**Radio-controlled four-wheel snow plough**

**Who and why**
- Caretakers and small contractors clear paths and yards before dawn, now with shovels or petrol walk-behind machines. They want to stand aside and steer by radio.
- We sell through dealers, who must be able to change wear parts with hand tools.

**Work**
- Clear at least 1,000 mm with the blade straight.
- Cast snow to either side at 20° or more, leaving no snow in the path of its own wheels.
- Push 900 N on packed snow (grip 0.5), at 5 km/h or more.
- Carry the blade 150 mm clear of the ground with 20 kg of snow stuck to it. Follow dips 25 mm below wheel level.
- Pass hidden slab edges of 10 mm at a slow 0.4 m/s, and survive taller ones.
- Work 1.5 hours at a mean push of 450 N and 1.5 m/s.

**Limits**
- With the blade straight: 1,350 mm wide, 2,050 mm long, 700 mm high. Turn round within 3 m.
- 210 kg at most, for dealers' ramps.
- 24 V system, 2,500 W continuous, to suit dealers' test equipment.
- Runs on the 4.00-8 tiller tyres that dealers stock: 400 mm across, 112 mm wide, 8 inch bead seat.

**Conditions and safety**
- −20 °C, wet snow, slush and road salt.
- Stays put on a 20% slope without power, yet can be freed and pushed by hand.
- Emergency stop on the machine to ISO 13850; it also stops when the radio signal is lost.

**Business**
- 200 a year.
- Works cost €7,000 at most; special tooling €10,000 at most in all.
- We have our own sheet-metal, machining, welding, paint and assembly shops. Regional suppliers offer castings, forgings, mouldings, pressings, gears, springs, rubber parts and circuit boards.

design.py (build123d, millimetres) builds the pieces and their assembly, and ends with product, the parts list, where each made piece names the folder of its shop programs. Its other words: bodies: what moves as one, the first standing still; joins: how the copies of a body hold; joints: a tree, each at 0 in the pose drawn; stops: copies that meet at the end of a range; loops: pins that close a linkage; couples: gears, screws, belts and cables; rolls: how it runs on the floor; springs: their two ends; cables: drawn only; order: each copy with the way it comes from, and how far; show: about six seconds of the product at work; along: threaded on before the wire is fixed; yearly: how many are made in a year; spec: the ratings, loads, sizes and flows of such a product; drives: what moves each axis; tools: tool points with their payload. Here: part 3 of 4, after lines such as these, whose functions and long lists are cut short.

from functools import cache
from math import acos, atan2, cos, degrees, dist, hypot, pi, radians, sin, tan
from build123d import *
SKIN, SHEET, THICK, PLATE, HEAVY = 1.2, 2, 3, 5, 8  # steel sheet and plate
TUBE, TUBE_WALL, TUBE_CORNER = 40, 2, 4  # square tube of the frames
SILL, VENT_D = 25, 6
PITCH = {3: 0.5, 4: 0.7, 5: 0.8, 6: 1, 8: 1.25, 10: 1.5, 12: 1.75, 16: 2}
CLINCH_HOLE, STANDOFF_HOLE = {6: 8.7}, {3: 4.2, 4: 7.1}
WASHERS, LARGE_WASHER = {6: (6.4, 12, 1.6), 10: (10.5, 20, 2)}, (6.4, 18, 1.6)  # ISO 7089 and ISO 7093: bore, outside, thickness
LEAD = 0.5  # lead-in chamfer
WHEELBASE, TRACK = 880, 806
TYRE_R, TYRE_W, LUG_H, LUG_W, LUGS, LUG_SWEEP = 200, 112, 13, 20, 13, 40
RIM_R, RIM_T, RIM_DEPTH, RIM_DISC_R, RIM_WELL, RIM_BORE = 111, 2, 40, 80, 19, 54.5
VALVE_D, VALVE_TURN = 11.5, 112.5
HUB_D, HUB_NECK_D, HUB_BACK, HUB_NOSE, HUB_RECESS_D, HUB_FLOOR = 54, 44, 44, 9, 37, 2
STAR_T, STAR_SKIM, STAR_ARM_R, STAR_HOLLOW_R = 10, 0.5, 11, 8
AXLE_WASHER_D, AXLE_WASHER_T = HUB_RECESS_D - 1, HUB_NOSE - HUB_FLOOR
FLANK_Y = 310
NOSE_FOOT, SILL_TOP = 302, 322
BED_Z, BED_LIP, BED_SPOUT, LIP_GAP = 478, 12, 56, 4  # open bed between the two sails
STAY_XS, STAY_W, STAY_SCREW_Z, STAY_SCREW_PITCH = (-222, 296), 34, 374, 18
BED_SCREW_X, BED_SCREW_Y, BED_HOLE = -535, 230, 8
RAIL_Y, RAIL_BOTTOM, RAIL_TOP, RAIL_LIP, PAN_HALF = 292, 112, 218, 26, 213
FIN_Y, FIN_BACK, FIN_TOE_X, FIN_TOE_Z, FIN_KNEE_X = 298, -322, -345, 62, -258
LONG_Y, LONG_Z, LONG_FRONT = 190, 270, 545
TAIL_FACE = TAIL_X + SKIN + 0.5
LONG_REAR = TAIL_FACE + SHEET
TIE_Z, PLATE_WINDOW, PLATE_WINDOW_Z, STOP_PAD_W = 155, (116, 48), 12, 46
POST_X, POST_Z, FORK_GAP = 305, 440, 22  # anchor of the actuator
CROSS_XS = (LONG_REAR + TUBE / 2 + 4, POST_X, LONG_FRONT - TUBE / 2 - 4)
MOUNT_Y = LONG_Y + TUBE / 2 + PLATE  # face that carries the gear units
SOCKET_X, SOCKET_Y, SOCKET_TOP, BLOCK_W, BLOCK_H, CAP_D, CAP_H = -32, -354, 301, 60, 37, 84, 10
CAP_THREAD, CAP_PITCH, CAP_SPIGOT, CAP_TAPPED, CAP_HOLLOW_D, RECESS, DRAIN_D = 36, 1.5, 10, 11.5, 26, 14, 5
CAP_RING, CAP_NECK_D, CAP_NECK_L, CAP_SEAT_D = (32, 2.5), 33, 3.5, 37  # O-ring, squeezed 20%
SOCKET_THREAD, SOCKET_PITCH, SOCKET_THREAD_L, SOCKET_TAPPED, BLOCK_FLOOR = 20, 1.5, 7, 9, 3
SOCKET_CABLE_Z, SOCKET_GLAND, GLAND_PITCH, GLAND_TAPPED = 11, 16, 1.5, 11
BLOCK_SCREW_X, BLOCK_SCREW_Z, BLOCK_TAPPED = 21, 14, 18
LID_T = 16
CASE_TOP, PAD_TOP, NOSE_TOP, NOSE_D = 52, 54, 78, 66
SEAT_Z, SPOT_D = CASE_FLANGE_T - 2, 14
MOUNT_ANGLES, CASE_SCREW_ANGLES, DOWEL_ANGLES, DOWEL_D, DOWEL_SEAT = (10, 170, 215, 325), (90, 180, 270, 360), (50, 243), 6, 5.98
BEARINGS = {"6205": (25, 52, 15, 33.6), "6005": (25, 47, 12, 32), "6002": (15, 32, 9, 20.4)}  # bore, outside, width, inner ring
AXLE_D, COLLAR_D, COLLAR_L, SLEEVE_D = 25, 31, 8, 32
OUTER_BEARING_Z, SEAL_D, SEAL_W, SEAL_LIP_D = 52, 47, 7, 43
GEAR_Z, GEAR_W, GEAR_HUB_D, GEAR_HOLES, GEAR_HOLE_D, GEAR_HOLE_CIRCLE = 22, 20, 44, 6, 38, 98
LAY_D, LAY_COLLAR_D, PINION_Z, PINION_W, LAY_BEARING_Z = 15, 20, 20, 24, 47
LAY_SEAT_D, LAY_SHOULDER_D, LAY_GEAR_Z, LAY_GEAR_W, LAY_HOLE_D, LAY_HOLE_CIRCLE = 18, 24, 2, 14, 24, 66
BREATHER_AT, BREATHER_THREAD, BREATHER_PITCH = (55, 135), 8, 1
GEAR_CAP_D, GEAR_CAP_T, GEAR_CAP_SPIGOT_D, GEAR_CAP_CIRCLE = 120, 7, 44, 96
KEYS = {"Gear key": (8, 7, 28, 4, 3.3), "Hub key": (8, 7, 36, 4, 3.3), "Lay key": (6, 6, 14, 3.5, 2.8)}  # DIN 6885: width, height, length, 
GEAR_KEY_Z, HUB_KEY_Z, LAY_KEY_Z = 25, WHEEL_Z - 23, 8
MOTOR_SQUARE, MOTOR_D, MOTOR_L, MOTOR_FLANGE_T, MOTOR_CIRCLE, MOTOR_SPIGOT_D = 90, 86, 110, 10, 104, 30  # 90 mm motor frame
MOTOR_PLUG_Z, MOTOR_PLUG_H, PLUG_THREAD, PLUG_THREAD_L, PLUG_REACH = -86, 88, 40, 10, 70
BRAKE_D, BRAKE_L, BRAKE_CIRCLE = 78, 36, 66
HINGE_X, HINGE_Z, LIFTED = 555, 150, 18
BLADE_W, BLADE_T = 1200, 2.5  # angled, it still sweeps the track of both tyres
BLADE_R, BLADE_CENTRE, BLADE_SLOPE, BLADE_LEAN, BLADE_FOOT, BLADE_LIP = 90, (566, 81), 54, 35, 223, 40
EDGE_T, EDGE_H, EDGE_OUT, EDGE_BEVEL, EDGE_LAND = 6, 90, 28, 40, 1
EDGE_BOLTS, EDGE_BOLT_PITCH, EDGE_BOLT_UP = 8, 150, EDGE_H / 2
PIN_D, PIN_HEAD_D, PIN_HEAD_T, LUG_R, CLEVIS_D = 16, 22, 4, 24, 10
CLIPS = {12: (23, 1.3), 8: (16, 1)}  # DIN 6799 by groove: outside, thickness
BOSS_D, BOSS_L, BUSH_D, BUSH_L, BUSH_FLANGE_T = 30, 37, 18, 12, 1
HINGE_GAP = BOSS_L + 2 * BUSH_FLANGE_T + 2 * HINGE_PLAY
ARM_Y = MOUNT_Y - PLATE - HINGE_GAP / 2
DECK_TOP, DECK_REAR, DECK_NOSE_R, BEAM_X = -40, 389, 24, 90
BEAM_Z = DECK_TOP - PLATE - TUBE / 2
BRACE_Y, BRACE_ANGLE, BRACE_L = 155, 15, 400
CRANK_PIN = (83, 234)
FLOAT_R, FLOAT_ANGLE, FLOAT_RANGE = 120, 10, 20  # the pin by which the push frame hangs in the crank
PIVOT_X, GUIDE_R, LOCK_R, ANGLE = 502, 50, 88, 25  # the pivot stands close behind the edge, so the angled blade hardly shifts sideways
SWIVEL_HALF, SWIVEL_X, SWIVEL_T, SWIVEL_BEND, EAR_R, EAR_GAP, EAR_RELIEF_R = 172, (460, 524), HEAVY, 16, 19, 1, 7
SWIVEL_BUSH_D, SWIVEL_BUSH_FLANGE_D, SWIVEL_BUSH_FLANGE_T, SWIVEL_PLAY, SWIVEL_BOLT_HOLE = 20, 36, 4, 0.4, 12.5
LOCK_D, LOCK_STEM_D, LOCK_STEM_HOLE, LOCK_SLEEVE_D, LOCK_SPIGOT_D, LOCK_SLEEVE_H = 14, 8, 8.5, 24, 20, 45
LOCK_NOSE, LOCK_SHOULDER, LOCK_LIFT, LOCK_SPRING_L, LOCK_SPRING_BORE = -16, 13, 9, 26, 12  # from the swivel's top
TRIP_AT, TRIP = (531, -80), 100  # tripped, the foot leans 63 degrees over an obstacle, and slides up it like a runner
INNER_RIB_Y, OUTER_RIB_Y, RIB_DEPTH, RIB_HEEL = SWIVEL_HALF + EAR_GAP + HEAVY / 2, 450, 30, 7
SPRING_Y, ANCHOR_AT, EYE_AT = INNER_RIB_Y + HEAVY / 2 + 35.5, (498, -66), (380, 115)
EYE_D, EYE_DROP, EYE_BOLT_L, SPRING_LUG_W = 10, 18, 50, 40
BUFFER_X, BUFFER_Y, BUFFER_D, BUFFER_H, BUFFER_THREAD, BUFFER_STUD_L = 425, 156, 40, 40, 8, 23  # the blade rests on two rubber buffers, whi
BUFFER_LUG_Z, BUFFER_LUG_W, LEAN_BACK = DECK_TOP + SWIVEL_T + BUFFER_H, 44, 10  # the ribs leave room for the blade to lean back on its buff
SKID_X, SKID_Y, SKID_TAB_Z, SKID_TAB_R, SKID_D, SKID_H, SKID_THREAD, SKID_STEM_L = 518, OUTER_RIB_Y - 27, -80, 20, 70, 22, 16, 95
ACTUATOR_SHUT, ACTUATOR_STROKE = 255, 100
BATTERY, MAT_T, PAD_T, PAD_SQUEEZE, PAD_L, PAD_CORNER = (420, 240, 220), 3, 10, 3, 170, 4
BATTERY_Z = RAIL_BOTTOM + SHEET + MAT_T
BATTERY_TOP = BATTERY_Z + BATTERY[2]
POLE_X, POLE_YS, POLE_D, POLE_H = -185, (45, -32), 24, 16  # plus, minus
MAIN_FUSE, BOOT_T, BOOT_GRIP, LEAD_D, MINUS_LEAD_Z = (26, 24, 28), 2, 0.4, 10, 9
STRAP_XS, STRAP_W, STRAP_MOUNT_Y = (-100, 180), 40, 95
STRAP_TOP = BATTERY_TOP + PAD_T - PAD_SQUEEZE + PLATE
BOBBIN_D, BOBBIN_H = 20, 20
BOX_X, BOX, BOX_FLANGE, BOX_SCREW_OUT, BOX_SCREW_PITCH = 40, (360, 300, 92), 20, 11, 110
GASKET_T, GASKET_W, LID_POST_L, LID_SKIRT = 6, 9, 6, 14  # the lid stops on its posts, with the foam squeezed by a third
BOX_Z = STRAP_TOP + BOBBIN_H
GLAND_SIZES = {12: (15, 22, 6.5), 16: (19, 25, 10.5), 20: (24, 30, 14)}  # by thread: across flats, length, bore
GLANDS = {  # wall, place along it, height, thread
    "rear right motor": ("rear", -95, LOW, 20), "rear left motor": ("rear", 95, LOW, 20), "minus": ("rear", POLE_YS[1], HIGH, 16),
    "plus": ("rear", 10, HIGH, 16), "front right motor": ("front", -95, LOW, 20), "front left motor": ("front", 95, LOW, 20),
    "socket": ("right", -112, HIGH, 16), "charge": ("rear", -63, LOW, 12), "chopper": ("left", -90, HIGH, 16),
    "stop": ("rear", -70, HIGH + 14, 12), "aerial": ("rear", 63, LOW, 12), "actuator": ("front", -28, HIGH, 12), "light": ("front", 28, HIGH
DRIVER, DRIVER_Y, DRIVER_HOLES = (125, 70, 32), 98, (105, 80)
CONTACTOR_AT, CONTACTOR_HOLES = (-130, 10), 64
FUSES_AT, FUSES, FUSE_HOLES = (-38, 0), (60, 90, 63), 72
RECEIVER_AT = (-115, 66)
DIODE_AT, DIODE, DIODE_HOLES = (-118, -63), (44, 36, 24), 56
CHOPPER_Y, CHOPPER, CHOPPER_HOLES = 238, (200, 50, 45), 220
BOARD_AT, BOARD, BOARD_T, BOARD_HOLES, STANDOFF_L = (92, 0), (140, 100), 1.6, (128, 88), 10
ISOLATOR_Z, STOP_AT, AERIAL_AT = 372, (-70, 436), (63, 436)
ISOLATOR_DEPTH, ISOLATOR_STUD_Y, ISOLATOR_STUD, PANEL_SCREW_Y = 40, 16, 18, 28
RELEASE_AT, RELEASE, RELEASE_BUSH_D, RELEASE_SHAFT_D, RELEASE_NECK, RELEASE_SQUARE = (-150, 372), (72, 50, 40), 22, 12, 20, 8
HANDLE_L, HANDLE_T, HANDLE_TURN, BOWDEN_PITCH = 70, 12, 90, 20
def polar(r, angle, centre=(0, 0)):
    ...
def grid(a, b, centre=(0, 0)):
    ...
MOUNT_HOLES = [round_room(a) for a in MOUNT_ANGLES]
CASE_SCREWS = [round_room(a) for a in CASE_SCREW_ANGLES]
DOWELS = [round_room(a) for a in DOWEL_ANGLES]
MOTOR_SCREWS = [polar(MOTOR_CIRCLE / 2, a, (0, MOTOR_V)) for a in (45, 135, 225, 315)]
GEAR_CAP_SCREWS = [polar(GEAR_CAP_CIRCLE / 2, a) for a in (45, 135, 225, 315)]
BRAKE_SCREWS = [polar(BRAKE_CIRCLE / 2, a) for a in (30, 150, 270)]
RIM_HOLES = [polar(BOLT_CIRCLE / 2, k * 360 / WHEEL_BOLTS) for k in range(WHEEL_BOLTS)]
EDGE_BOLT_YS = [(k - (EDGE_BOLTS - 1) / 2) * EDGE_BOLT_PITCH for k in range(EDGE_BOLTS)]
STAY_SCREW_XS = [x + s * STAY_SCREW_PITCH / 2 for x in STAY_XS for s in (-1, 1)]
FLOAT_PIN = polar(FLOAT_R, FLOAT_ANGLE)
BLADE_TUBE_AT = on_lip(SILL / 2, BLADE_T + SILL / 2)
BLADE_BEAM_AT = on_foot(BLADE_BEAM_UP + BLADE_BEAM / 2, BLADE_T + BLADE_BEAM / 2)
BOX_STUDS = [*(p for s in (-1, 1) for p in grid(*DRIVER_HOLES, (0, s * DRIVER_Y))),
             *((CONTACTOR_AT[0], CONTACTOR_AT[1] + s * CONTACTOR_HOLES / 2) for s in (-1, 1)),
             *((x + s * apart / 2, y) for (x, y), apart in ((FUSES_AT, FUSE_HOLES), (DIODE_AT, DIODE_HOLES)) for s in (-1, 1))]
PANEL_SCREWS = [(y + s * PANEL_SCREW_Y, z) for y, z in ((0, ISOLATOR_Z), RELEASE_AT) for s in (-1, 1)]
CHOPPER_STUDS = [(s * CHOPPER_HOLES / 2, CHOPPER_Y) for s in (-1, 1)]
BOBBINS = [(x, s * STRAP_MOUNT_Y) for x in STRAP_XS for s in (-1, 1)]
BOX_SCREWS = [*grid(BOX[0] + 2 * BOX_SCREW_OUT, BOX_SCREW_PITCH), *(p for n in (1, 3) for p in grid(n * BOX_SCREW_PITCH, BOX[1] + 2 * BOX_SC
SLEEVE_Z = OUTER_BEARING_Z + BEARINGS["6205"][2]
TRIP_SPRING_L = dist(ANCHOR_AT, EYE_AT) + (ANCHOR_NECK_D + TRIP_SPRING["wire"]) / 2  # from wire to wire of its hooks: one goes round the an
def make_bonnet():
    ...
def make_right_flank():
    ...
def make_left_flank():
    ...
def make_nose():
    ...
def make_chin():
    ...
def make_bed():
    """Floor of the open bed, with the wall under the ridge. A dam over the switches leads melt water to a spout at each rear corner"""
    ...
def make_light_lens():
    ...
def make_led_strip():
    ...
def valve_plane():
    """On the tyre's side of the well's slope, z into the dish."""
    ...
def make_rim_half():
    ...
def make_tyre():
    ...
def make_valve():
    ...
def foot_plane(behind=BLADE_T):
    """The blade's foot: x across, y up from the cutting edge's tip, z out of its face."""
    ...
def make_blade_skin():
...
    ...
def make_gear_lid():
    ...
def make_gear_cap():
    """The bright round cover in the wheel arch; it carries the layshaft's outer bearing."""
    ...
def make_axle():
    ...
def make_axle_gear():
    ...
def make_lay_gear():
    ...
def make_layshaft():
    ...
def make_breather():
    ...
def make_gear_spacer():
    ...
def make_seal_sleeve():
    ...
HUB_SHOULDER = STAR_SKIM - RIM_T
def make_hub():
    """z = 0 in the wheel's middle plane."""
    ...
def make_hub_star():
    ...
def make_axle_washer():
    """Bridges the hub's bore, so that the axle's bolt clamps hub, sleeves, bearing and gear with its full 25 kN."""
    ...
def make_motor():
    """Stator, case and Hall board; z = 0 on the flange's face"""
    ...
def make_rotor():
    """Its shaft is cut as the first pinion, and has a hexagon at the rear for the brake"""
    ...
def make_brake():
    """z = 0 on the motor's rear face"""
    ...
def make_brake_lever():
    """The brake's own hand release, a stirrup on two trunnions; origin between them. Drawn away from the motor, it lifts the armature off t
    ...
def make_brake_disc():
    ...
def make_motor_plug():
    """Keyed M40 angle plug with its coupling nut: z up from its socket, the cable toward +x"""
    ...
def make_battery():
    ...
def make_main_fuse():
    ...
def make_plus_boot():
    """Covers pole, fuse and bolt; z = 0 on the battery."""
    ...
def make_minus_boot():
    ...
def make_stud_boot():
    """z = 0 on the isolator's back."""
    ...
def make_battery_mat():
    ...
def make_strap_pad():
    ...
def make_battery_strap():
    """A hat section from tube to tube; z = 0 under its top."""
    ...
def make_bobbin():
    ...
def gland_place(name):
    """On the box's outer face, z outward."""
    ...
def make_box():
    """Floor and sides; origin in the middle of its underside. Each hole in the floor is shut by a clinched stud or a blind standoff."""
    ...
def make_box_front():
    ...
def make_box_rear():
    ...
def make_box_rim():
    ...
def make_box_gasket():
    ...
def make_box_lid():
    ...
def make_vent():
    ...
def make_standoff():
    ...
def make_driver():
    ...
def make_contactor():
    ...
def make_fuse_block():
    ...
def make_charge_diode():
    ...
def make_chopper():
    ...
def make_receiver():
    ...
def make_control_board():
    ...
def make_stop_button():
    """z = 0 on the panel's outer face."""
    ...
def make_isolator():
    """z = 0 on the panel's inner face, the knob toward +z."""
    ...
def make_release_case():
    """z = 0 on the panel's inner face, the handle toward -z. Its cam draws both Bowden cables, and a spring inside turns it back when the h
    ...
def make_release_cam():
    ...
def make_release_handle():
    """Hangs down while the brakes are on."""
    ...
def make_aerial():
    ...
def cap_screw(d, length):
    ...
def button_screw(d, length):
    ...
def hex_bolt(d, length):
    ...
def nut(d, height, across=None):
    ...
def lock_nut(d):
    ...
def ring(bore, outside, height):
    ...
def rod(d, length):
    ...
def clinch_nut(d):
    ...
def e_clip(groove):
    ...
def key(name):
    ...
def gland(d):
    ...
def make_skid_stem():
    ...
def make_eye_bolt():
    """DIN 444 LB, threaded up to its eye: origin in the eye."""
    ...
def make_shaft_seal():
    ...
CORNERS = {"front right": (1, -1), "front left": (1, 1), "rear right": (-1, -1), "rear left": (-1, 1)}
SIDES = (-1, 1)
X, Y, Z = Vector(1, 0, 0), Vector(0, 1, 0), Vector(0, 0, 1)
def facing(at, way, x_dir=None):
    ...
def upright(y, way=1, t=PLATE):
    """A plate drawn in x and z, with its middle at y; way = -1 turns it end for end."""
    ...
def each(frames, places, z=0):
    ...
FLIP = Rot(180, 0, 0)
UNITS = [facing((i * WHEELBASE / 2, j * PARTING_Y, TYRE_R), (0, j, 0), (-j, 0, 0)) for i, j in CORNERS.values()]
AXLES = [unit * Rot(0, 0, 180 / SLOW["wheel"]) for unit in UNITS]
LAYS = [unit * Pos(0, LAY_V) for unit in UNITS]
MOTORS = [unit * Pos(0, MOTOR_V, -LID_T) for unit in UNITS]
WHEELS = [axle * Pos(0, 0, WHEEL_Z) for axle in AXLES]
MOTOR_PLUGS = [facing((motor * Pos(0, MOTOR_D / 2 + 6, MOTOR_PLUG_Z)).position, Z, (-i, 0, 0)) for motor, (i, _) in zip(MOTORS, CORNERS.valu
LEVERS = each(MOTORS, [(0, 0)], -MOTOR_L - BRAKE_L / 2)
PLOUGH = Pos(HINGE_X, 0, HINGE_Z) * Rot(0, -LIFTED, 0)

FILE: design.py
SWIVEL_TOP = DECK_TOP + SWIVEL_T
LOCK = PLOUGH * Pos(PIVOT_X - LOCK_R, 0, SWIVEL_TOP)
SWIVEL_BOLTS = [PLOUGH * Pos(x, 0, DECK_TOP) for x in (PIVOT_X, PIVOT_X - GUIDE_R)]
FACE = PLOUGH * foot_plane(0).location
BOX_AT = Pos(BOX_X, 0, BOX_Z)
SOCKET = Pos(SOCKET_X, SOCKET_Y, SOCKET_TOP - BLOCK_H)
TAIL = facing((TAIL_FACE, 0, 0), X, Y)
RELEASE_PLACE = TAIL * Pos(*RELEASE_AT, SHEET)


def on_plough(x, y, z):
    return (PLOUGH * Pos(x, y, z)).position


def in_box(x, y, z):
    return Vector(BOX_X + x, y, BOX_Z + z)


FORWARD, RISING = on_plough(1, 0, 0) - on_plough(0, 0, 0), on_plough(0, 0, 1) - on_plough(0, 0, 0)
ANCHOR, CRANK_EYE = Vector(POST_X, 0, POST_Z), on_plough(CRANK_PIN[0], 0, CRANK_PIN[1])
STROKE = (CRANK_EYE - ANCHOR).normalized()
ACTUATOR = facing(ANCHOR, STROKE.cross(Y), STROKE)
SPRING_SEATS = [[on_plough(x, s * SPRING_Y, z) for x, z in (ANCHOR_AT, EYE_AT)] for s in SIDES]
ALONG_SPRING = (SPRING_SEATS[0][1] - SPRING_SEATS[0][0]).normalized()
SPRING_ENDS = [(anchor, anchor + ALONG_SPRING * TRIP_SPRING_L) for anchor, _ in SPRING_SEATS]  # the lower hook swings about the anchor's axis, so the spring pulls from there
EYES = [facing(eye, ALONG_SPRING, (s * Y).cross(ALONG_SPRING)) for (_, eye), s in zip(SPRING_SEATS, SIDES)]
FORKS = [(-ARM_Y, -1), (ARM_Y, 1), (0, -1)]  # the push frame's two and the crank's, each with the side that its pin comes from
HINGE_LUG_YS = [s * y for y in (ARM_Y - (HINGE_GAP + PLATE) / 2, (HINGE_GAP + PLATE) / 2) for s in SIDES]
HINGE_PINS = [facing((HINGE_X, y + way * (HINGE_GAP / 2 + PLATE), HINGE_Z), way * Y, Z) for y, way in FORKS]
BUSH_SEATS = [(y + end * BOSS_L / 2, end) for y, _ in FORKS for end in SIDES]
TRIP_PINS = [PLOUGH * facing((TRIP_AT[0], s * (INNER_RIB_Y + HEAVY / 2), TRIP_AT[1]), s * Y, X) for s in SIDES]
CLEVIS_PINS = [facing(eye - Y * (FORK_GAP / 2 + PLATE), -Y, -Z) for eye in (ANCHOR, CRANK_EYE, on_plough(FLOAT_PIN[0], 0, FLOAT_PIN[1]))]
STAYS = [facing((x, s * FLANK_Y, SILL_TOP - SILL / 2), s * Y, -s * X) for s in SIDES for x in STAY_XS]
STAY_SCREWS = [facing((x, s * FLANK_Y, STAY_SCREW_Z), s * Y) for s in SIDES for x in STAY_SCREW_XS]
STRAP_STUDS = [Pos(x, s * LONG_Y, LONG_Z + TUBE / 2) for x in STRAP_XS for s in SIDES]
BED_SCREWS = [Pos(BED_SCREW_X, s * BED_SCREW_Y, BED_Z + SKIN) for s in SIDES]
EDGE_BOLT_AT = each([FACE], [(y, EDGE_BOLT_UP) for y in EDGE_BOLT_YS])
BUFFERS = [PLOUGH * facing((BUFFER_X, s * BUFFER_Y, BUFFER_LUG_Z), Z, s * X) for s in SIDES]
SKIDS = [PLOUGH * Pos(SKID_X, s * SKID_Y) for s in SIDES]
GLAND_AT = {d: [BOX_AT * gland_place(name).location for name in GLANDS if GLANDS[name][3] == d] for d in GLAND_SIZES}
VENT = BOX_AT * gland_place("vent").location
LID_Z = BOX[2] - SHEET + LID_POST_L

if __name__ == "__main__":
    bearing = {name: (ring(bore, inner, width), ring(inner + 0.6, outside, width)) for name, (bore, outside, width, inner) in BEARINGS.items()}
    bearing_at = {"6205": each(UNITS, [(0, 0)], OUTER_BEARING_Z), "6005": each(UNITS, [(0, 0)], -BEARINGS["6005"][2]),
                  "6002": [lay * Pos(0, 0, z) for lay in LAYS for z in (-BEARINGS["6002"][2], LAY_BEARING_Z)]}

    def copies(piece, places):
        return [place * piece for place in places]

    assembly = Compound(children=[
        # Frame
        *copies(make_long_tube(), [facing((LONG_REAR, s * LONG_Y, LONG_Z), X, Y) for s in SIDES]),  # Long tube
        *copies(make_cross_tube(), [facing((x, 0, LONG_Z), -Y, X) for x in CROSS_XS]),  # Cross tube
        *copies(make_tie_tube(), [facing((i * WHEELBASE / 2, 0, TIE_Z), -Y, X) for i in SIDES]),  # Tie tube
        *copies(make_stop_pad(), [facing((LONG_FRONT, s * LONG_Y, LONG_Z), X, s * Y) for s in SIDES]),  # Stop pad
        *copies(make_bulkhead(), [facing((x, 0, 0), X, Y) for x in (-PAN_HALF - THICK, PAN_HALF)]),  # Bulkhead
        Pos(0, 0, RAIL_BOTTOM) * make_pan(),  # Pan-1
        *copies(make_sill(), [facing((0, s * (FLANK_Y - SILL / 2), SILL_TOP - SILL / 2), X, Y) for s in SIDES]),  # Sill
        *copies(make_drive_plate(), [Pos(i * WHEELBASE / 2, 0, TYRE_R) * upright(j * (MOUNT_Y - PLATE / 2), way=i) for i, j in CORNERS.values()]),  # Drive plate
        *copies(make_hinge_lug(), [Pos(HINGE_X, 0, HINGE_Z) * upright(y) for y in HINGE_LUG_YS]),  # Hinge lug
        *copies(make_actuator_post(), [Pos(ANCHOR) * upright(s * (FORK_GAP + PLATE) / 2) for s in SIDES]),  # Actuator post
        *copies(make_guard_fin(), [upright(s * FIN_Y) for s in SIDES]),  # Guard fin
        TAIL * make_tail_plate(),  # Tail plate-1
        SOCKET * make_socket_arm(),  # Socket arm-1
        Pos(SOCKET_X, 0, RAIL_TOP) * upright(2 * SHEET + PLATE - RAIL_Y) * make_socket_post(),  # Socket post-1
        *copies(rod(6, 16), STRAP_STUDS),  # Tube stud
        *copies(rod(6, 12), STAYS),  # Sill stud
        *copies(rod(6, 16), each([Pos()], CHOPPER_STUDS, RAIL_BOTTOM)),  # Pan stud
        *copies(clinch_nut(6), [*(at * Pos(0, 0, -SKIN) * FLIP for at in STAY_SCREWS), *(at * Pos(0, 0, -SKIN - SHEET) * FLIP for at in BED_SCREWS)]),  # Clinch nut M6
        # Cover
        Pos() * make_bonnet(),  # Bonnet-1
        Pos() * make_right_flank(),  # Right flank-1
        Pos() * make_left_flank(),  # Left flank-1

        Pos() * make_nose(),  # Nose-1
        Pos() * make_chin(),  # Chin-1
        Pos() * make_bed(),  # Bed-1
        Pos() * make_light_lens(),  # Light lens-1
        Pos() * make_led_strip(),  # LED strip-1
        *copies(make_cover_stay(), STAYS),  # Cover stay
        *copies(ring(*WASHERS[6]), each(STAYS, [(0, 0)], THICK)),  # Stay washer
        *copies(lock_nut(6), each(STAYS, [(0, 0)], THICK + WASHERS[6][2])),  # Stay nut
        *copies(ring(*LARGE_WASHER), BED_SCREWS),  # Bed washer
        *copies(button_screw(6, 10), each(STAY_SCREWS, [(0, 0)], THICK) + each(BED_SCREWS, [(0, 0)], LARGE_WASHER[2])),  # Cover screw
        # Gear units
        *copies(make_gear_lid(), UNITS),  # Gear lid
        *copies(make_gear_case(), UNITS),  # Gear case
        *copies(make_gear_cap(), LAYS),  # Gear cap
        *copies(make_breather(), [at * FLIP for at in each(UNITS, [BREATHER_AT], -LID_T)]),  # Breather
        *copies(rod(DOWEL_D, 16), each(UNITS, DOWELS, -9)),  # Dowel
        *copies(cap_screw(6, 20), each(UNITS, CASE_SCREWS, SEAT_Z)),  # Case screw
        *copies(cap_screw(5, 14), each(LAYS, GEAR_CAP_SCREWS, PAD_TOP + GEAR_CAP_T)),  # Cap screw
        *copies(cap_screw(8, 40), each(UNITS, MOUNT_HOLES, SEAT_Z)),  # Mount screw
        *copies(lock_nut(8), [at * FLIP for at in each(UNITS, MOUNT_HOLES, -LID_T - PLATE)]),  # Mount nut
        *copies(bearing["6205"][0], bearing_at["6205"]),  # Wheel bearing inner
        *copies(bearing["6205"][1], bearing_at["6205"]),  # Wheel bearing outer
        *copies(bearing["6005"][0], bearing_at["6005"]),  # Axle bearing inner
        *copies(bearing["6005"][1], bearing_at["6005"]),  # Axle bearing outer
        *copies(bearing["6002"][0], bearing_at["6002"]),  # Lay bearing inner
        *copies(bearing["6002"][1], bearing_at["6002"]),  # Lay bearing outer
        *copies(make_shaft_seal(), each(UNITS, [(0, 0)], NOSE_TOP - SEAL_W)),  # Shaft seal
        *copies(make_axle(), AXLES),  # Axle
        *copies(make_axle_gear(), AXLES),  # Axle gear
        *copies(key("Gear key"), each(AXLES, [(AXLE_D / 2 - KEYS["Gear key"][3], 0)], GEAR_KEY_Z)),  # Gear key
        *copies(make_gear_spacer(), each(AXLES, [(0, 0)], GEAR_Z + GEAR_W)),  # Gear spacer
        *copies(make_seal_sleeve(), each(AXLES, [(0, 0)], SLEEVE_Z)),  # Seal sleeve
        *copies(make_layshaft(), LAYS),  # Layshaft
        *copies(make_lay_gear(), LAYS),  # Lay gear
        *copies(key("Lay key"), each(LAYS, [(LAY_SEAT_D / 2 - KEYS["Lay key"][3], 0)], LAY_KEY_Z)),  # Lay key
        *copies(make_motor(), MOTORS),  # Motor stator
        *copies(make_rotor(), MOTORS),  # Motor rotor
        *copies(cap_screw(6, 20), [at * FLIP for at in each(UNITS, MOTOR_SCREWS, -LID_T - MOTOR_FLANGE_T)]),  # Motor screw
        *copies(make_brake(), each(MOTORS, [(0, 0)], -MOTOR_L)),  # Brake
        *copies(make_brake_disc(), each(MOTORS, [(0, 0)], -MOTOR_L)),  # Brake disc
        *copies(make_brake_lever(), LEVERS),  # Brake lever
        *copies(cap_screw(4, 45), [at * FLIP for at in each(MOTORS, BRAKE_SCREWS, -MOTOR_L - BRAKE_L)]),  # Brake screw
        *copies(make_motor_plug(), MOTOR_PLUGS),  # Motor plug
        # Wheels
        *copies(make_hub(), WHEELS),  # Hub
        *copies(make_hub_star(), each(WHEELS, [(0, 0)], HUB_SHOULDER - STAR_T)),  # Hub star
        *copies(key("Hub key"), each(AXLES, [(AXLE_D / 2 - KEYS["Hub key"][3], 0)], HUB_KEY_Z)),  # Hub key
        *copies(make_axle_washer(), each(WHEELS, [(0, 0)], HUB_FLOOR)),  # Axle washer
        *copies(hex_bolt(10, 30), each(WHEELS, [(0, 0)], HUB_FLOOR + AXLE_WASHER_T)),  # Axle bolt
        *copies(make_rim_half(), [wheel * turn for wheel in WHEELS for turn in (Rot(0, 0, 2 * VALVE_TURN) * FLIP, Pos())]),  # Rim half
        *copies(make_tyre(), [facing(wheel.position, Y, X) for wheel in WHEELS]),  # Tyre
        *copies(make_valve(), [wheel * valve_plane().location for wheel in WHEELS]),  # Valve
        *copies(hex_bolt(8, 16), each(WHEELS, RIM_HOLES, RIM_T)),  # Wheel bolt
        # Push frame and its actuator
        PLOUGH * facing((BEAM_X, 0, BEAM_Z), -Y, X) * make_push_beam(),  # Push beam-1
        *copies(make_push_brace(), [PLOUGH * facing((BEAM_X + TUBE / 2, s * BRACE_Y, BEAM_Z), polar(1, -s * BRACE_ANGLE), polar(1, s * (90 - BRACE_ANGLE))) for s in SIDES]),  # Push brace
        PLOUGH * Pos(0, 0, DECK_TOP - PLATE) * make_deck(),  # Deck-1
        *copies(make_push_arm(), [PLOUGH * upright(s * ARM_Y) for s in SIDES]),  # Push arm
        *copies(make_float_lug(), [PLOUGH * upright(s * (FORK_GAP - PLATE - 1) / 2) for s in SIDES]),  # Float lug
        *copies(make_pivot_boss(), [PLOUGH * facing((0, y, 0), Y, X) for y, _ in FORKS]),  # Pivot boss
        *copies(make_bush(), [PLOUGH * facing((0, y, 0), end * Y) for y, end in BUSH_SEATS]),  # Bush
        *copies(make_hinge_pin(), HINGE_PINS),  # Hinge pin
        *copies(e_clip(12), [at * Pos(0, 0, -HINGE_GRIP - CLIPS[12][1]) for at in HINGE_PINS]),  # Hinge clip
        *copies(make_crank_plate(), [PLOUGH * upright(s * (FORK_GAP + PLATE) / 2) for s in SIDES]),  # Crank plate
        ACTUATOR * make_actuator_case(),  # Actuator case-1
        Pos(CRANK_EYE - ANCHOR) * ACTUATOR * make_actuator_rod(),  # Actuator rod-1
        *copies(make_clevis_pin(), CLEVIS_PINS),  # Clevis pin
        *copies(e_clip(8), [at * Pos(0, 0, -CLEVIS_GRIP - CLIPS[8][1]) for at in CLEVIS_PINS]),  # Clevis clip
        # Swivel
        PLOUGH * Pos(PIVOT_X, 0, DECK_TOP) * make_swivel(),  # Swivel-1
        *copies(make_swivel_bush(), SWIVEL_BOLTS),  # Swivel bush
        *copies(hex_bolt(12, 35), each(SWIVEL_BOLTS, [(0, 0)], SWIVEL_T + SWIVEL_PLAY + SWIVEL_BUSH_FLANGE_T)),  # Swivel bolt
        *copies(lock_nut(12), [at * Pos(0, 0, -PLATE) * FLIP for at in SWIVEL_BOLTS]),  # Swivel nut
        LOCK * make_lock_sleeve(),  # Lock sleeve-1
        LOCK * make_lock_pin(),  # Lock pin-1
        LOCK * Pos(0, 0, LOCK_SHOULDER) * make_lock_spring(),  # Lock spring-1
        LOCK * Pos(0, 0, LOCK_SLEEVE_H) * make_knob(),  # Knob-1
        *copies(make_trip_pin(), TRIP_PINS),  # Trip pin
        *copies(e_clip(12), [at * Pos(0, 0, -TRIP_GRIP - CLIPS[12][1]) for at in TRIP_PINS]),  # Pin clip
        *copies(make_spring_anchor(), [PLOUGH * facing((ANCHOR_AT[0], s * SWIVEL_HALF, ANCHOR_AT[1]), s * Y, X) for s in SIDES]),  # Spring anchor
        *copies(make_trip_spring(), [facing(eye - ALONG_SPRING * TRIP_SPRING_L, ALONG_SPRING, Y.cross(ALONG_SPRING)) for _, eye in SPRING_SEATS]),  # Trip spring
        # Blade
        PLOUGH * make_blade_skin(),  # Blade skin-1
        *copies(make_inner_rib(), [PLOUGH * upright(s * INNER_RIB_Y, t=HEAVY) for s in SIDES]),  # Inner rib
        *copies(make_outer_rib(), [PLOUGH * upright(s * OUTER_RIB_Y) for s in SIDES]),  # Outer rib
        PLOUGH * facing((BLADE_TUBE_AT[0], 0, BLADE_TUBE_AT[1]), Y, X.rotate(Axis.Y, BLADE_LEAN)) * make_blade_tube(),  # Blade tube-1
        PLOUGH * facing((BLADE_BEAM_AT[0], 0, BLADE_BEAM_AT[1]), Y, X.rotate(Axis.Y, BLADE_SLOPE)) * make_blade_beam(),  # Blade beam-1
        *copies(make_spring_lug(), each(EYES, [(0, 0)], EYE_DROP)),  # Spring lug
        *copies(make_eye_bolt(), [eye * Rot(0, 0, 90) * FLIP for eye in EYES]),  # Eye bolt
        *copies(nut(10, 8.4), each(EYES, [(0, 0)], EYE_DROP + HEAVY)),  # Eye nut
        *copies(nut(10, 5), each(EYES, [(0, 0)], EYE_DROP - 5)),  # Eye lock nut
        *copies(make_buffer_lug(), BUFFERS),  # Buffer lug
        *copies(make_buffer(), [at * FLIP for at in BUFFERS]),  # Buffer
        *copies(lock_nut(BUFFER_THREAD), each(BUFFERS, [(0, 0)], HEAVY)),  # Buffer nut
        *copies(make_skid_tab(), [at * facing((0, 0, SKID_TAB_Z), Z, s * X) for at, s in zip(SKIDS, SIDES)]),  # Skid tab
        *copies(make_skid(), each(SKIDS, [(0, 0)], -HINGE_Z)),  # Skid
        *copies(make_skid_stem(), each(SKIDS, [(0, 0)], 4 - HINGE_Z + SKID_STEM_L)),  # Skid stem
        *copies(nut(SKID_THREAD, 8), [at * Pos(0, 0, z) for at in SKIDS for z in (SKID_H - HINGE_Z, SKID_TAB_Z - 8, SKID_TAB_Z + PLATE)]),  # Skid nut
        FACE * make_cutting_edge(),  # Cutting edge-1
        *copies(button_screw(10, 25), each(EDGE_BOLT_AT, [(0, 0)], EDGE_T)),  # Edge bolt
        *copies(ring(*WASHERS[10]), [at * Pos(0, 0, -BLADE_T) * FLIP for at in EDGE_BOLT_AT]),  # Edge washer
        *copies(lock_nut(10), [at * Pos(0, 0, -BLADE_T - WASHERS[10][2]) * FLIP for at in EDGE_BOLT_AT]),  # Edge nut
        # Battery
        Pos(0, 0, RAIL_BOTTOM + SHEET) * make_battery_mat(),  # Battery mat-1
        Pos(0, 0, BATTERY_Z) * make_battery(),  # Battery-1
        Pos(POLE_X, POLE_YS[0], BATTERY_TOP + POLE_H) * make_main_fuse(),  # Main fuse-1
        Pos(POLE_X, POLE_YS[0], BATTERY_TOP + POLE_H + MAIN_FUSE[2]) * hex_bolt(8, 40),  # Plus bolt-1
        Pos(POLE_X, POLE_YS[1], BATTERY_TOP + POLE_H) * hex_bolt(8, 12),  # Minus bolt-1
        Pos(POLE_X, POLE_YS[0], BATTERY_TOP) * make_plus_boot(),  # Plus boot-1
        Pos(POLE_X, POLE_YS[1], BATTERY_TOP) * make_minus_boot(),  # Minus boot-1
        *copies(make_battery_strap(), [Pos(x, 0, STRAP_TOP - PLATE) for x in STRAP_XS]),  # Battery strap
        *copies(ring(*WASHERS[6]), each(STRAP_STUDS, [(0, 0)], PLATE)),  # Strap washer
        *copies(lock_nut(6), each(STRAP_STUDS, [(0, 0)], PLATE + WASHERS[6][2])),  # Strap nut
        *copies(make_strap_pad(), [Pos(x, 0, STRAP_TOP - PLATE - PAD_T) for x in STRAP_XS]),  # Strap pad
        *copies(make_bobbin(), each([Pos()], BOBBINS, STRAP_TOP)),  # Bobbin
        *copies(button_screw(6, 12), [at * FLIP for at in each([Pos()], BOBBINS, STRAP_TOP - PLATE)]),  # Bobbin screw
        Pos(0, CHOPPER_Y, RAIL_BOTTOM + SHEET) * make_chopper(),  # Chopper-1
        *copies(lock_nut(6), each([Pos()], CHOPPER_STUDS, RAIL_BOTTOM + SHEET + THICK)),  # Chopper nut
        # Electronics box
        BOX_AT * make_box(),  # Box-1
        BOX_AT * make_box_front(),  # Box front-1
        BOX_AT * make_box_rear(),  # Box rear-1
        BOX_AT * Pos(0, 0, BOX[2] - SHEET) * make_box_rim(),  # Box rim-1
        BOX_AT * Pos(0, 0, LID_Z - GASKET_T) * make_box_gasket(),  # Box gasket-1
        BOX_AT * Pos(0, 0, LID_Z) * make_box_lid(),  # Box lid-1
        *copies(ring(4, STANDOFF_HOLE[4], LID_POST_L), each([BOX_AT], BOX_SCREWS, BOX[2] - SHEET)),  # Lid post
        *copies(button_screw(4, 8), each([BOX_AT], BOX_SCREWS, LID_Z + SHEET)),  # Lid screw
        *copies(rod(6, 10), [at * FLIP for at in each([Pos()], BOBBINS, BOX_Z + SHEET)]),  # Bobbin stud
        *copies(rod(4, 12), each([BOX_AT], BOX_STUDS)),  # Box stud
        *copies(lock_nut(4), each([BOX_AT], BOX_STUDS, SHEET + THICK)),  # Box nut
        *copies(make_standoff(), each([BOX_AT], grid(*BOARD_HOLES, BOARD_AT))),  # Standoff
        BOX_AT * Pos(*BOARD_AT, STANDOFF_L) * make_control_board(),  # Control board-1
        *copies(button_screw(3, 6), each([BOX_AT], grid(*BOARD_HOLES, BOARD_AT), STANDOFF_L + BOARD_T)),  # Board screw
        *copies(make_driver(), each([BOX_AT], [(0, s * DRIVER_Y) for s in SIDES], SHEET)),  # Motor driver
        BOX_AT * Pos(*CONTACTOR_AT, SHEET) * make_contactor(),  # Contactor-1
        BOX_AT * Pos(*FUSES_AT, SHEET) * make_fuse_block(),  # Fuse block-1
        BOX_AT * Pos(*DIODE_AT, SHEET) * make_charge_diode(),  # Charge diode-1
        BOX_AT * Pos(*RECEIVER_AT, SHEET) * make_receiver(),  # Receiver-1
        VENT * make_vent(),  # Vent-1
        VENT * Pos(0, 0, -SHEET - 5) * nut(12, 5, 17),  # Vent nut-1
        *copies(gland(20), GLAND_AT[20]),  # Gland M20
        *copies(nut(20, 5, 26), each(GLAND_AT[20], [(0, 0)], -SHEET - 5)),  # Gland nut M20
        *copies(gland(16), GLAND_AT[16]),  # Gland M16
        *copies(nut(16, 5, 20), each(GLAND_AT[16], [(0, 0)], -SHEET - 5)),  # Gland nut M16
        *copies(gland(12), GLAND_AT[12]),  # Gland M12
        *copies(nut(12, 5, 17), each(GLAND_AT[12], [(0, 0)], -SHEET - 5)),  # Gland nut M12
        # Switches and sockets
        TAIL * Pos(*STOP_AT) * FLIP * make_stop_button(),  # Stop button-1
        TAIL * Pos(*STOP_AT, SHEET) * nut(22, 6, 30),  # Button nut-1
        TAIL * Pos(*AERIAL_AT) * FLIP * make_aerial(),  # Aerial-1
        TAIL * Pos(*AERIAL_AT, SHEET) * nut(12, 5, 17),  # Aerial nut-1
        TAIL * Pos(0, ISOLATOR_Z, SHEET) * FLIP * make_isolator(),  # Isolator-1
        *copies(make_stud_boot(), each([TAIL], [(s * ISOLATOR_STUD_Y, ISOLATOR_Z) for s in SIDES], SHEET + ISOLATOR_DEPTH)),  # Stud boot
        *copies(button_screw(6, 12), [at * FLIP for at in each([TAIL], PANEL_SCREWS[:2])]),  # Isolator screw
        RELEASE_PLACE * make_release_case(),  # Release case-1
        RELEASE_PLACE * make_release_cam(),  # Release cam-1
        RELEASE_PLACE * make_release_handle(),  # Release handle-1
        RELEASE_PLACE * Pos(0, 0, -RELEASE_NECK - HANDLE_T - 2) * FLIP * button_screw(4, 12),  # Handle screw-1
        *copies(button_screw(6, 12), [at * FLIP for at in each([TAIL], PANEL_SCREWS[2:])]),  # Release screw
        SOCKET * make_socket_block(),  # Socket block-1
        SOCKET * Pos(0, 0, BLOCK_H - RECESS) * make_charging_socket(),  # Charging socket-1
        SOCKET * Pos(0, 0, BLOCK_H) * make_socket_cap(),  # Socket cap-1
        SOCKET * Pos(0, 0, BLOCK_H - CAP_NECK_L / 2) * make_cap_ring(),  # Cap ring-1
        SOCKET * facing((0, BLOCK_W / 2, SOCKET_CABLE_Z), Y, X) * gland(SOCKET_GLAND),  # Socket gland-1
        *copies(hex_bolt(6, 20), [SOCKET * facing((s * BLOCK_SCREW_X, -BLOCK_W / 2 - PLATE, BLOCK_SCREW_Z), -Y) for s in SIDES]),  # Block screw
    ])


# ---- The product
def made(material, finish, *names, **more):
    return {name: {"folder": name.lower().replace(" ", "_"), "material": material, "finish": finish, **more} for name in names}


def bought(what, *names, **more):
    return {name: {"bought": what, **more} for name in names}


def thread(male, d, start, end, pitch=None):
    return {"male": male, "d": d, "pitch": pitch or PITCH[d], "from": list(start), "to": list(end)}


def axial(male, d, z0, z1, pitch=None, at=(0, 0)):
    return thread(male, d, (*at, z0), (*at, z1), pitch)


def some(name, count, lot=0):
    """The copies of a piece that belong to one lot, such as one corner."""
    return [f"{name}-{lot * count + k + 1}" for k in range(count)]


def pairs(how, firsts, seconds):
    """Joins one copy to many, or many to as many."""
    firsts, seconds = ([c] if isinstance(c, str) else c for c in (firsts, seconds))
    count = max(len(firsts), len(seconds))
    return [[firsts[k * len(firsts) // count], seconds[k * len(seconds) // count], how] for k in range(count)]


def put(copies, way=None, travel=60, **more):
    return {"put": [copies] if isinstance(copies, str) else copies, **({"from": list(way), "travel": travel} if way else {}), **more}


def built(name, steps, way, travel):
    return [{"group": name, "steps": steps}, put("@" + name, way, travel)]


BLACK, COVER, BRIGHT, PLASTIC = "#1d1d1f paint", "#323336 paint", "zinc steel", "black plastic"
S235, S355 = "mild steel S235", "structural steel S355"
MOTOR_NAME = "brushless motor 24 V 500 W, 3000 rpm, 1.6 N m, IP65, 90 frame, with Hall sensors and pinion shaft"
BRAKE_NAME = "spring-applied brake 24 V 11 W, 2 N m, IP65, with hand release lever"
RELEASE_NAME = "spring-return cam lever for two Bowden cables, stroke 22, without latch, with a 5 A switch, IP66"
ACTUATOR_NAME = f"linear actuator 24 V 60 W, 2000 N, 14 mm/s, stroke {ACTUATOR_STROKE}, IP66, self-locking lead screw, with end switches"

pieces = {
    **made(S235, BLACK, "Long tube", "Cross tube", "Tie tube", "Stop pad", "Bulkhead", "Pan", "Sill", "Drive plate", "Hinge lug", "Actuator post", "Guard fin", "Tail plate", "Socket arm", "Socket post",
           "Cover stay", "Battery strap", "Hub", "Hub star", "Push beam", "Push brace"),
    **made(S355, BLACK, "Deck"), **made(S235, BLACK, "Push arm", "Pivot boss", "Float lug", "Crank plate"),
    **made(S355, BLACK, "Swivel"), **made(S235, BLACK, "Spring anchor", "Lock sleeve"),
    **made(S235, "#41444b paint", "Blade skin"), **made(S355, "#41444b paint", "Inner rib"),
    **made(S235, "#41444b paint", "Outer rib", "Blade tube", "Blade beam", "Spring lug", "Skid tab"),
    **made("wear steel 450 HB", "#41444b paint", "Cutting edge"),
    **made("steel DC01", COVER, "Bonnet", "Right flank", "Left flank", "Nose", "Chin", "Bed"),
    **made("steel DC01", "#e9e5d8 paint", "Rim half"),
    **made("acrylic", "#f1efe6 plastic", "Light lens"),
    **made("aluminium A356", BLACK, "Gear case"),
    **made("aluminium 6061-T6", BLACK, "Gear lid"),
    **made("aluminium 6061-T6", "aluminium", "Gear cap"),
    **made("aluminium 5052-H32", BLACK, "Box", "Box front", "Box rear", "Box rim", "Box lid"),
    **made("case-hardening steel 16MnCr5", "steel", "Axle gear", "Lay gear", "Layshaft"),
    **made("steel C45", BRIGHT, "Axle", "Axle washer", "Hinge pin", "Trip pin", "Clevis pin", "Swivel bush"),
    **made("steel C45", BRIGHT, "Skid", threads=[axial(False, SKID_THREAD, SKID_H, 0)]),
    **made("stainless steel 303", "stainless steel", "Gear spacer", "Seal sleeve", "Lock pin"),
    **made("spring steel", BRIGHT, "Trip spring"),
    **made("stainless steel 304", "stainless steel", "Lock spring"),
    **made("rubber EPDM", "black rubber", "Battery mat"),
    **made("foam", "black rubber", "Strap pad", "Box gasket"),  # closed-cell EPDM
    **made("acetal (POM)", "#2a2a2c plastic", "Socket block", threads=[
        axial(False, CAP_THREAD, BLOCK_H - CAP_NECK_L, BLOCK_H - CAP_TAPPED, CAP_PITCH), thread(False, SOCKET_GLAND, *[(0, BLOCK_W / 2 - deep, SOCKET_CABLE_Z) for deep in (0, GLAND_TAPPED)], GLAND_PITCH)]),
    **made("acetal (POM)", "#3c3c3f plastic", "Socket cap", threads=[axial(True, CAP_THREAD, -CAP_NECK_L, -CAP_SPIGOT, CAP_PITCH)]),
    **made("FR4", "green", "Control board"),
    **made(S355, "#41444b paint", "Buffer lug"),
    **bought("tiller tyre 4.00-8 with tube", "Tyre", material="rubber NR", finish="black rubber", grams=2800),
    **bought("tube valve TR13", "Valve", material="rubber EPDM", finish="black rubber", grams=10),
    **bought(MOTOR_NAME, "Motor stator", finish=BLACK, grams=2400, threads=[
        *(axial(False, 4, -MOTOR_L, 12 - MOTOR_L, at=at) for at in BRAKE_SCREWS), thread(True, PLUG_THREAD, *[(0, MOTOR_D / 2 + up, MOTOR_PLUG_Z) for up in (6, 6 + PLUG_THREAD_L)], 1.5)]),
    **bought(MOTOR_NAME, "Motor rotor", finish="steel", grams=800),
    **bought(BRAKE_NAME, "Brake", finish=BLACK, grams=500),
    **bought(BRAKE_NAME, "Brake disc", finish="dark grey plastic", grams=40),
    **bought(BRAKE_NAME, "Brake lever", finish=BRIGHT, grams=40),
    **bought(RELEASE_NAME, "Release case", finish=PLASTIC, grams=140, threads=[axial(False, 6, 0, 14, at=(s * PANEL_SCREW_Y, 0)) for s in SIDES]),
    **bought(RELEASE_NAME, "Release cam", finish="stainless steel", grams=60, threads=[axial(False, 4, LEAD - RELEASE_NECK - HANDLE_T, -RELEASE_NECK)]),
    **bought(f"lever handle {HANDLE_L} long, with a square bore {RELEASE_SQUARE}", "Release handle", finish="yellow plastic", grams=25),
    **bought("keyed M40 hybrid angle plug, 3 x 70 A and 8 signals, IP67", "Motor plug", finish="nickel", grams=250, threads=[axial(False, PLUG_THREAD, 0, PLUG_THREAD_L + 1, 1.5)]),
    **bought("breather plug M8x1, sintered", "Breather", finish="brass", grams=7, threads=[axial(True, BREATHER_THREAD, 0, -8, BREATHER_PITCH)]),
    **bought(ACTUATOR_NAME, "Actuator case", finish="aluminium", grams=1200),
    **bought(ACTUATOR_NAME, "Actuator rod", finish="stainless steel", grams=250),
    **bought("LiFePO4 battery 25.6 V 100 Ah, 200 A peak, IP67, with protection board, thermistor and heater", "Battery", finish=PLASTIC, grams=21000,
             threads=[axial(False, 8, BATTERY[2] + POLE_H, BATTERY[2], at=(POLE_X, y)) for y in POLE_YS]),
    **bought("twin terminal fuse 150 A and 30 A, 58 V, in its holder", "Main fuse", finish="red plastic", grams=90),
    **bought("boot for a terminal fuse", "Plus boot", material="rubber EPDM", finish="red rubber", grams=15),
    **bought("boot for an M8 battery terminal", "Minus boot", material="rubber EPDM", finish="black rubber", grams=7),
    **bought("boot for an M10 stud terminal", "Stud boot", material="rubber EPDM", finish="red rubber", grams=5),
    **bought("brake chopper 24 V, on at 31 V, 60 A for 2 s and 300 W lasting, with its resistor and thermal switch, IP65", "Chopper", finish="aluminium", grams=650),
    **bought("ideal diode module 60 V 30 A, with terminals for minus and pilot", "Charge diode", finish=PLASTIC, grams=45),
    **bought("battery isolator switch 48 V 275 A, IP66", "Isolator", finish="red plastic", grams=260, threads=[axial(False, 6, 0, -14, at=(s * PANEL_SCREW_Y, 0)) for s in SIDES]),
    **bought("sealed contactor 24 V coil 4 W, 200 A, with mirror contact and precharge resistor", "Contactor", finish=PLASTIC, grams=330),
    **bought("fuse block with minus bus: 2 x 80 A, 40 A, 15 A", "Fuse block", finish=PLASTIC, grams=280),
    **bought("dual brushless motor driver 24 V, 2 x 30 A (50 A peak), with Hall inputs, enable input and separately fed brake outputs", "Motor driver", finish="aluminium", grams=420),
    **bought("radio receiver 2.4 GHz 5 V, with fail-safe", "Receiver", finish=PLASTIC, grams=20),
    **bought("puck aerial 2.4 GHz, IP67", "Aerial", finish=PLASTIC, grams=45, threads=[axial(True, 12, 0, -12, 1.5)]),
    **bought("emergency stop switch, 22 mm, 2 NC, IP66", "Stop button", finish="red plastic", grams=70, threads=[axial(True, 22, 0, -12, 1)]),
    **bought("panel nut M22x1", "Button nut", finish=PLASTIC, grams=4, threads=[axial(False, 22, 0, 6, 1)]),

    **bought("keyed charging socket with sunk sleeves, 2 x 20 A and a pilot, M20, IP67", "Charging socket", finish="nickel", grams=35, threads=[axial(True, SOCKET_THREAD, 0, -SOCKET_THREAD_L, SOCKET_PITCH)]),
    **bought("sealed LED strip 24 V 8 W with plug", "LED strip", finish="white plastic", material="silicone", grams=130),
    **bought("ORING {}x{}".format(*CAP_RING), "Cap ring"),
    # The ball bearings are ordered with C3 clearance, as their aluminium seats shrink in frost
    **bought("BEARING 6205", "Wheel bearing inner", "Wheel bearing outer"),
    **bought("BEARING 6005", "Axle bearing inner", "Axle bearing outer"),
    **bought("BEARING 6002", "Lay bearing inner", "Lay bearing outer"),
    **bought(f"shaft seal DIN 3760 AS {SLEEVE_D}x{SEAL_D}x{SEAL_W}", "Shaft seal", material="rubber NBR", finish="black rubber", grams=10),
    **{name: {"bought": f"parallel key DIN 6885 A {w}x{h}x{length}", "finish": "steel"} for name, (w, h, length, _, _) in KEYS.items()},
    **bought(f"polymer flanged bush {PIN_D}x{BUSH_D}x{BUSH_L}", "Bush", material="acetal (POM)", finish="dark grey plastic", grams=2),
    **bought("ball knob DIN 319 E 32 M8", "Knob", finish=PLASTIC, grams=22, threads=[axial(False, 8, 0, 12)]),
    **bought(f"eye bolt DIN 444 LB M10x{EYE_BOLT_L}, 8.8", "Eye bolt", finish="blackened steel", threads=[axial(True, 10, -12, -EYE_BOLT_L)]),
    **bought(f"rubber buffer {BUFFER_D}x{BUFFER_H}, 60 Shore A, good to -40 C, stud M{BUFFER_THREAD}x{BUFFER_STUD_L}", "Buffer", finish="black rubber", grams=85, threads=[axial(True, BUFFER_THREAD, 0, -BUFFER_STUD_L)]),
    **bought("rubber bobbin mount 20x20, M6 inside", "Bobbin", finish="black rubber", grams=18, threads=[axial(False, 6, 0, 9), axial(False, 6, BOBBIN_H, BOBBIN_H - 9)]),
    **{name: {"bought": f"weld stud ISO 13918 M6x{length}, unplated", "material": S235, "finish": "steel", "threads": [axial(True, 6, 1, length)]}
       for name, length in (("Tube stud", 16), ("Sill stud", 12))},
    **bought("large washer ISO 7093 6", "Bed washer", finish="stainless steel"),
    **bought("ISO7089 M6", "Stay washer", "Strap washer"), **bought("ISO7089 M10", "Edge washer"),
    **bought("cable gland M20x1.5 for 10 to 14 mm, IP68", "Gland M20", finish=PLASTIC, grams=12, threads=[axial(True, 20, 0, -8, 1.5)]),
    **bought("pressure-equalising vent M12x1.5, IP67", "Vent", finish=PLASTIC, grams=3, threads=[axial(True, 12, 0, -8, 1.5)]),
    **bought("gland lock nut M20x1.5", "Gland nut M20", finish=PLASTIC, grams=3, threads=[axial(False, 20, 0, 5, 1.5)]),
    **bought("gland lock nut M16x1.5", "Gland nut M16", finish=PLASTIC, grams=2, threads=[axial(False, 16, 0, 5, 1.5)]),
    **bought("gland lock nut M12x1.5", "Gland nut M12", "Aerial nut", "Vent nut", finish=PLASTIC, grams=1, threads=[axial(False, 12, 0, 5, 1.5)]),
    **bought("GLAND M16", "Gland M16", "Socket gland"), **bought("GLAND M12", "Gland M12"),
    **bought("CLINCH M6", "Clinch nut M6"), **bought(f"STANDOFF M4x{LID_POST_L}", "Lid post"), **bought("STUD M6x10", "Bobbin stud"), **bought("STUD M6x16", "Pan stud"), **bought("STUD M4x12", "Box stud"),
    **bought(f"blind clinch standoff M3x{STANDOFF_L}", "Standoff", finish=BRIGHT, grams=1, threads=[axial(False, 3, STANDOFF_L, STANDOFF_L - 6)]),
    **bought("ISO2338 6x16", "Dowel"), **bought(f"ROD M16x{SKID_STEM_L}", "Skid stem"),
    **bought("DIN6799 12", "Pin clip", "Hinge clip"), **bought("DIN6799 8", "Clevis clip"),
    **bought("ISO4762 M4x45", "Brake screw"), **bought("ISO4762 M5x14", "Cap screw"), **bought("ISO4762 M6x20", "Case screw", "Motor screw"),
    **bought("ISO4762 M8x40", "Mount screw"),
    **bought("ISO7380 M3x6", "Board screw"), **bought("ISO7380 M4x8", "Lid screw"), **bought("ISO7380 M6x12", "Bobbin screw"), **bought("ISO7380 M10x25", "Edge bolt"),
    **bought("ISO7380 M4x12", "Handle screw", finish="stainless steel"), **bought("ISO7380 M6x10", "Cover screw", finish="stainless steel"),
    **bought("ISO7380 M6x12", "Isolator screw", "Release screw", finish="stainless steel"),
    **bought("ISO4017 M6x20", "Block screw", finish="stainless steel"),
    **bought("ISO4017 M8x16", "Wheel bolt", finish=BRIGHT), **bought("ISO4017 M10x30", "Axle bolt", finish=BRIGHT), **bought("ISO4017 M12x35", "Swivel bolt"),
    **bought("ISO4017 M8x40", "Plus bolt", finish="stainless steel"), **bought("ISO4017 M8x12", "Minus bolt", finish="stainless steel"),
    **bought("ISO10511 M4", "Box nut"), **bought("ISO7040 M6", "Stay nut", "Strap nut", "Chopper nut"), **bought("ISO7040 M8", "Mount nut"),
    **bought("ISO7040 M8", "Buffer nut"), **bought("ISO7040 M10", "Edge nut"), **bought("ISO7040 M12", "Swivel nut"),
    **bought("ISO4032 M10", "Eye nut", finish="blackened steel"), **bought("ISO4035 M10", "Eye lock nut", finish="blackened steel"), **bought("ISO4035 M16", "Skid nut"),
}

bodies = {
    "frame": ["Long tube-1", *some("Hinge pin", 3), *some("Hinge clip", 3)],
    "crank": ["Pivot boss-3", *some("Crank plate", 2), *some("Bush", 2, 2), "Clevis pin-2", "Clevis clip-2"],
    "push frame": ["Push beam-1", "Deck-1", *some("Push brace", 2), *some("Push arm", 2), *some("Pivot boss", 2), *some("Bush", 4), *some("Float lug", 2), "Clevis pin-3", "Clevis clip-3",
                   *some("Swivel bush", 2), *some("Swivel bolt", 2), *some("Swivel nut", 2)],
    "swivel": ["Swivel-1", "Lock sleeve-1", "Lock spring-1", *some("Spring anchor", 2), *some("Trip spring", 2)],
    "lock pin": ["Lock pin-1", "Knob-1"],
    "blade": ["Blade skin-1", "Blade tube-1", "Blade beam-1", "Cutting edge-1", *some("Inner rib", 2), *some("Outer rib", 2), *some("Trip pin", 2), *some("Pin clip", 2),
              *some("Spring lug", 2), *some("Eye bolt", 2), *some("Eye nut", 2), *some("Eye lock nut", 2), *some("Buffer lug", 2), *some("Buffer", 2), *some("Buffer nut", 2), *some("Skid tab", 2), *some("Skid", 2),
              *some("Skid stem", 2), *some("Skid nut", 6), *some("Edge bolt", EDGE_BOLTS), *some("Edge washer", EDGE_BOLTS), *some("Edge nut", EDGE_BOLTS)],
    "actuator": ["Actuator case-1"],
    "actuator rod": ["Actuator rod-1"],
    "release handle": ["Release cam-1", "Release handle-1", "Handle screw-1"],
}

joins = [
    # MIG welds of the frame
    *pairs("weld", "Pan-1", some("Bulkhead", 2)),
    *[[a, b, "weld"] for a in some("Long tube", 2) for b in ["Tail plate-1", *some("Cross tube", 3), *some("Bulkhead", 2)]],
    *[[a, b, "weld"] for a in some("Sill", 2) for b in some("Bulkhead", 2)],
    *pairs("weld", some("Long tube", 2) * 2, some("Drive plate", 4)), *pairs("weld", "Cross tube-3", some("Hinge lug", 4)),
    *pairs("weld", some("Tie tube", 2)[::-1], some("Drive plate", 4)), *pairs("weld", some("Long tube", 2), some("Stop pad", 2)),
    *pairs("weld", "Cross tube-2", some("Actuator post", 2)), *pairs("weld", "Bulkhead-1", some("Guard fin", 2)),
    *pairs("weld", "Socket arm-1", ["Long tube-1", "Socket post-1"]), ["Pan-1", "Socket post-1", "weld"],
    # Studs are welded to tubes with the gun; in sheet, studs and nuts are clinched
    *pairs("weld", some("Long tube", 2) * 2, some("Tube stud", 4)), *pairs("weld", some("Sill", 2), some("Sill stud", 4)),
    *pairs("press", "Tail plate-1", some("Clinch nut M6", 2, 4)), *pairs("press", "Pan-1", some("Pan stud", 2)),
    # TIG welds of the cover; the lens and the LED strip are bedded in polyurethane
    *[[a, b, "weld"] for a in ("Right flank-1", "Left flank-1") for b in ("Bonnet-1", "Nose-1", "Bed-1")],
    *pairs("weld", "Bonnet-1", ["Nose-1", "Bed-1"]), ["Nose-1", "Chin-1", "weld"],
    *pairs("press", ["Right flank-1", "Left flank-1"], some("Clinch nut M6", 8)), *pairs("glue", "Nose-1", ["Light lens-1", "LED strip-1"]),
    # MIG welds of the plough
    *pairs("weld", "Push beam-1", [*some("Push brace", 2), *some("Push arm", 2), *some("Float lug", 2)]), *pairs("weld", "Deck-1", some("Push brace", 2)),
    *pairs("weld", "Pivot boss-3", some("Crank plate", 2)), *pairs("weld", some("Push arm", 2), some("Pivot boss", 2)), *pairs("weld", "Swivel-1", ["Lock sleeve-1", *some("Spring anchor", 2)]),
    *[[a, b, "weld"] for a in ("Blade skin-1", "Blade tube-1", "Blade beam-1") for b in some("Inner rib", 2) + some("Outer rib", 2)], *pairs("weld", "Blade skin-1", ["Blade tube-1", "Blade beam-1"]),
    *pairs("weld", some("Inner rib", 2), some("Spring lug", 2)), *pairs("weld", some("Inner rib", 2), some("Buffer lug", 2)), *pairs("weld", some("Outer rib", 2), some("Skid tab", 2)),
    # The bushes are sold oversize for an H7 bore; each flange is shut in by its fork
    *pairs("press", some("Pivot boss", 3), some("Bush", 6)),
    # Gear units; lid and cap are sealed with flange sealant, and their screws, the motor's and the brake's are set in thread-locker
    *pairs("press", some("Gear lid", 4), some("Dowel", 8)), *pairs("press", some("Gear case", 4), some("Shaft seal", 4)),
    # Each bearing is pressed on its shaft by the inner ring; the outer rings slide into their seats
    *pairs("press", some("Axle", 4), some("Wheel bearing inner", 4)), *pairs("press", some("Axle", 4), some("Axle bearing inner", 4)), *pairs("press", some("Layshaft", 4), some("Lay bearing inner", 8)),
    # The lay gear is shrunk on at 160 C, and holds 100 N m before its key bears; the axle gear is keyed, and clamped by the axle's bolt
    *pairs("press", some("Layshaft", 4), some("Lay gear", 4)), *pairs("press", some("Axle", 4), some("Axle gear", 4)),
    # Wheels; each star is welded to its hub on the inboard side only, and axle and wheel bolts are set in thread-locker
    *pairs("weld", some("Hub", 4), some("Hub star", 4)),
    *pairs("weld", some("Rim half", 8)[::2], some("Rim half", 8)[1::2]),  # all round, in the bottom of the well: no bolt holds the tyre's pressure
    *pairs("press", some("Tyre", 4), some("Rim half", 8)),  # the beads are levered over the flange, and held on their seats by the tube's air
    *pairs("press", some("Rim half", 8)[1::2], some("Valve", 4)),  # the valve is part of the tube, and only passes through the rim
    # TIG welds of the box, tight all round
    *pairs("weld", "Box-1", ["Box front-1", "Box rear-1"]), *pairs("weld", "Box rim-1", ["Box-1", "Box front-1", "Box rear-1"]),
    # Electrics
    *pairs("glue", some("Battery strap", 2), some("Strap pad", 2)), ["Pan-1", "Battery mat-1", "glue"],
    *pairs("press", "Box-1", some("Bobbin stud", 4) + some("Box stud", len(BOX_STUDS)) + some("Standoff", 4)), *pairs("press", "Box rim-1", some("Lid post", len(BOX_SCREWS))),
    ["Box-1", "Receiver-1", "glue"], ["Box lid-1", "Box gasket-1", "glue"],
    ["Main fuse-1", "Plus boot-1", "press"], ["Battery-1", "Minus boot-1", "press"], *pairs("press", "Isolator-1", some("Stud boot", 2)),  # the boots are stretched over
]

LOWERED = LIFTED + 3  # at the actuator's end switch; on a level floor the blade then floats by these 3 degrees
joints = [
    {"name": "lift", "type": "hinge", "on": "frame", "moves": "crank", "at": [HINGE_X, 0, HINGE_Z], "axis": [0, 1, 0], "range": [-1, LOWERED]},
    # With the blade lifted, the float ends sooner, where the push arms' horns meet the stop pads; its range here is the slot's
    {"name": "float", "type": "hinge", "on": "crank", "moves": "push frame", "at": [HINGE_X, 0, HINGE_Z], "axis": [0, 1, 0], "range": [-FLOAT_RANGE, 0], "after": {"lift": LIFTED}},
    {"name": "actuator swing", "type": "hinge", "on": "frame", "moves": "actuator", "at": list(ANCHOR), "axis": [0, 1, 0], "range": [-1, 1.5]},
    {"name": "actuator stroke", "type": "slide", "on": "actuator", "moves": "actuator rod", "at": list(CRANK_EYE), "axis": list(STROKE),
     "range": [ACTUATOR_SHUT - (CRANK_EYE - ANCHOR).length, ACTUATOR_SHUT + ACTUATOR_STROKE - (CRANK_EYE - ANCHOR).length]},
    {"name": "angle", "type": "hinge", "on": "push frame", "moves": "swivel", "at": list(on_plough(PIVOT_X, 0, DECK_TOP)), "axis": list(RISING), "range": [-ANGLE, ANGLE],
     "after": {"lock": LOCK_LIFT}, "holds_by": ["Lock pin-1", "Deck-1"]},
    {"name": "lock", "type": "slide", "on": "swivel", "moves": "lock pin", "at": list(LOCK.position), "axis": list(RISING), "range": [0, LOCK_LIFT]},
    {"name": "trip", "type": "hinge", "on": "swivel", "moves": "blade", "at": list(on_plough(TRIP_AT[0], 0, TRIP_AT[1])), "axis": [0, 1, 0], "range": [0, TRIP]},
    {"name": "release", "type": "hinge", "on": "frame", "moves": "release handle", "at": list(RELEASE_PLACE.position), "axis": [-1, 0, 0], "range": [0, HANDLE_TURN],
     "holds_by": ["Release cam-1", "Release case-1"]},
]
couples = []
# 2000 N and 14 mm/s on an arm of 242 to 248; its brake is the self-locking screw
drives = [{"joint": "lift", "by": ["Actuator case-1", "Actuator rod-1"], "rated": 480, "peak": 480, "speed": 3.2, "brake": True}]
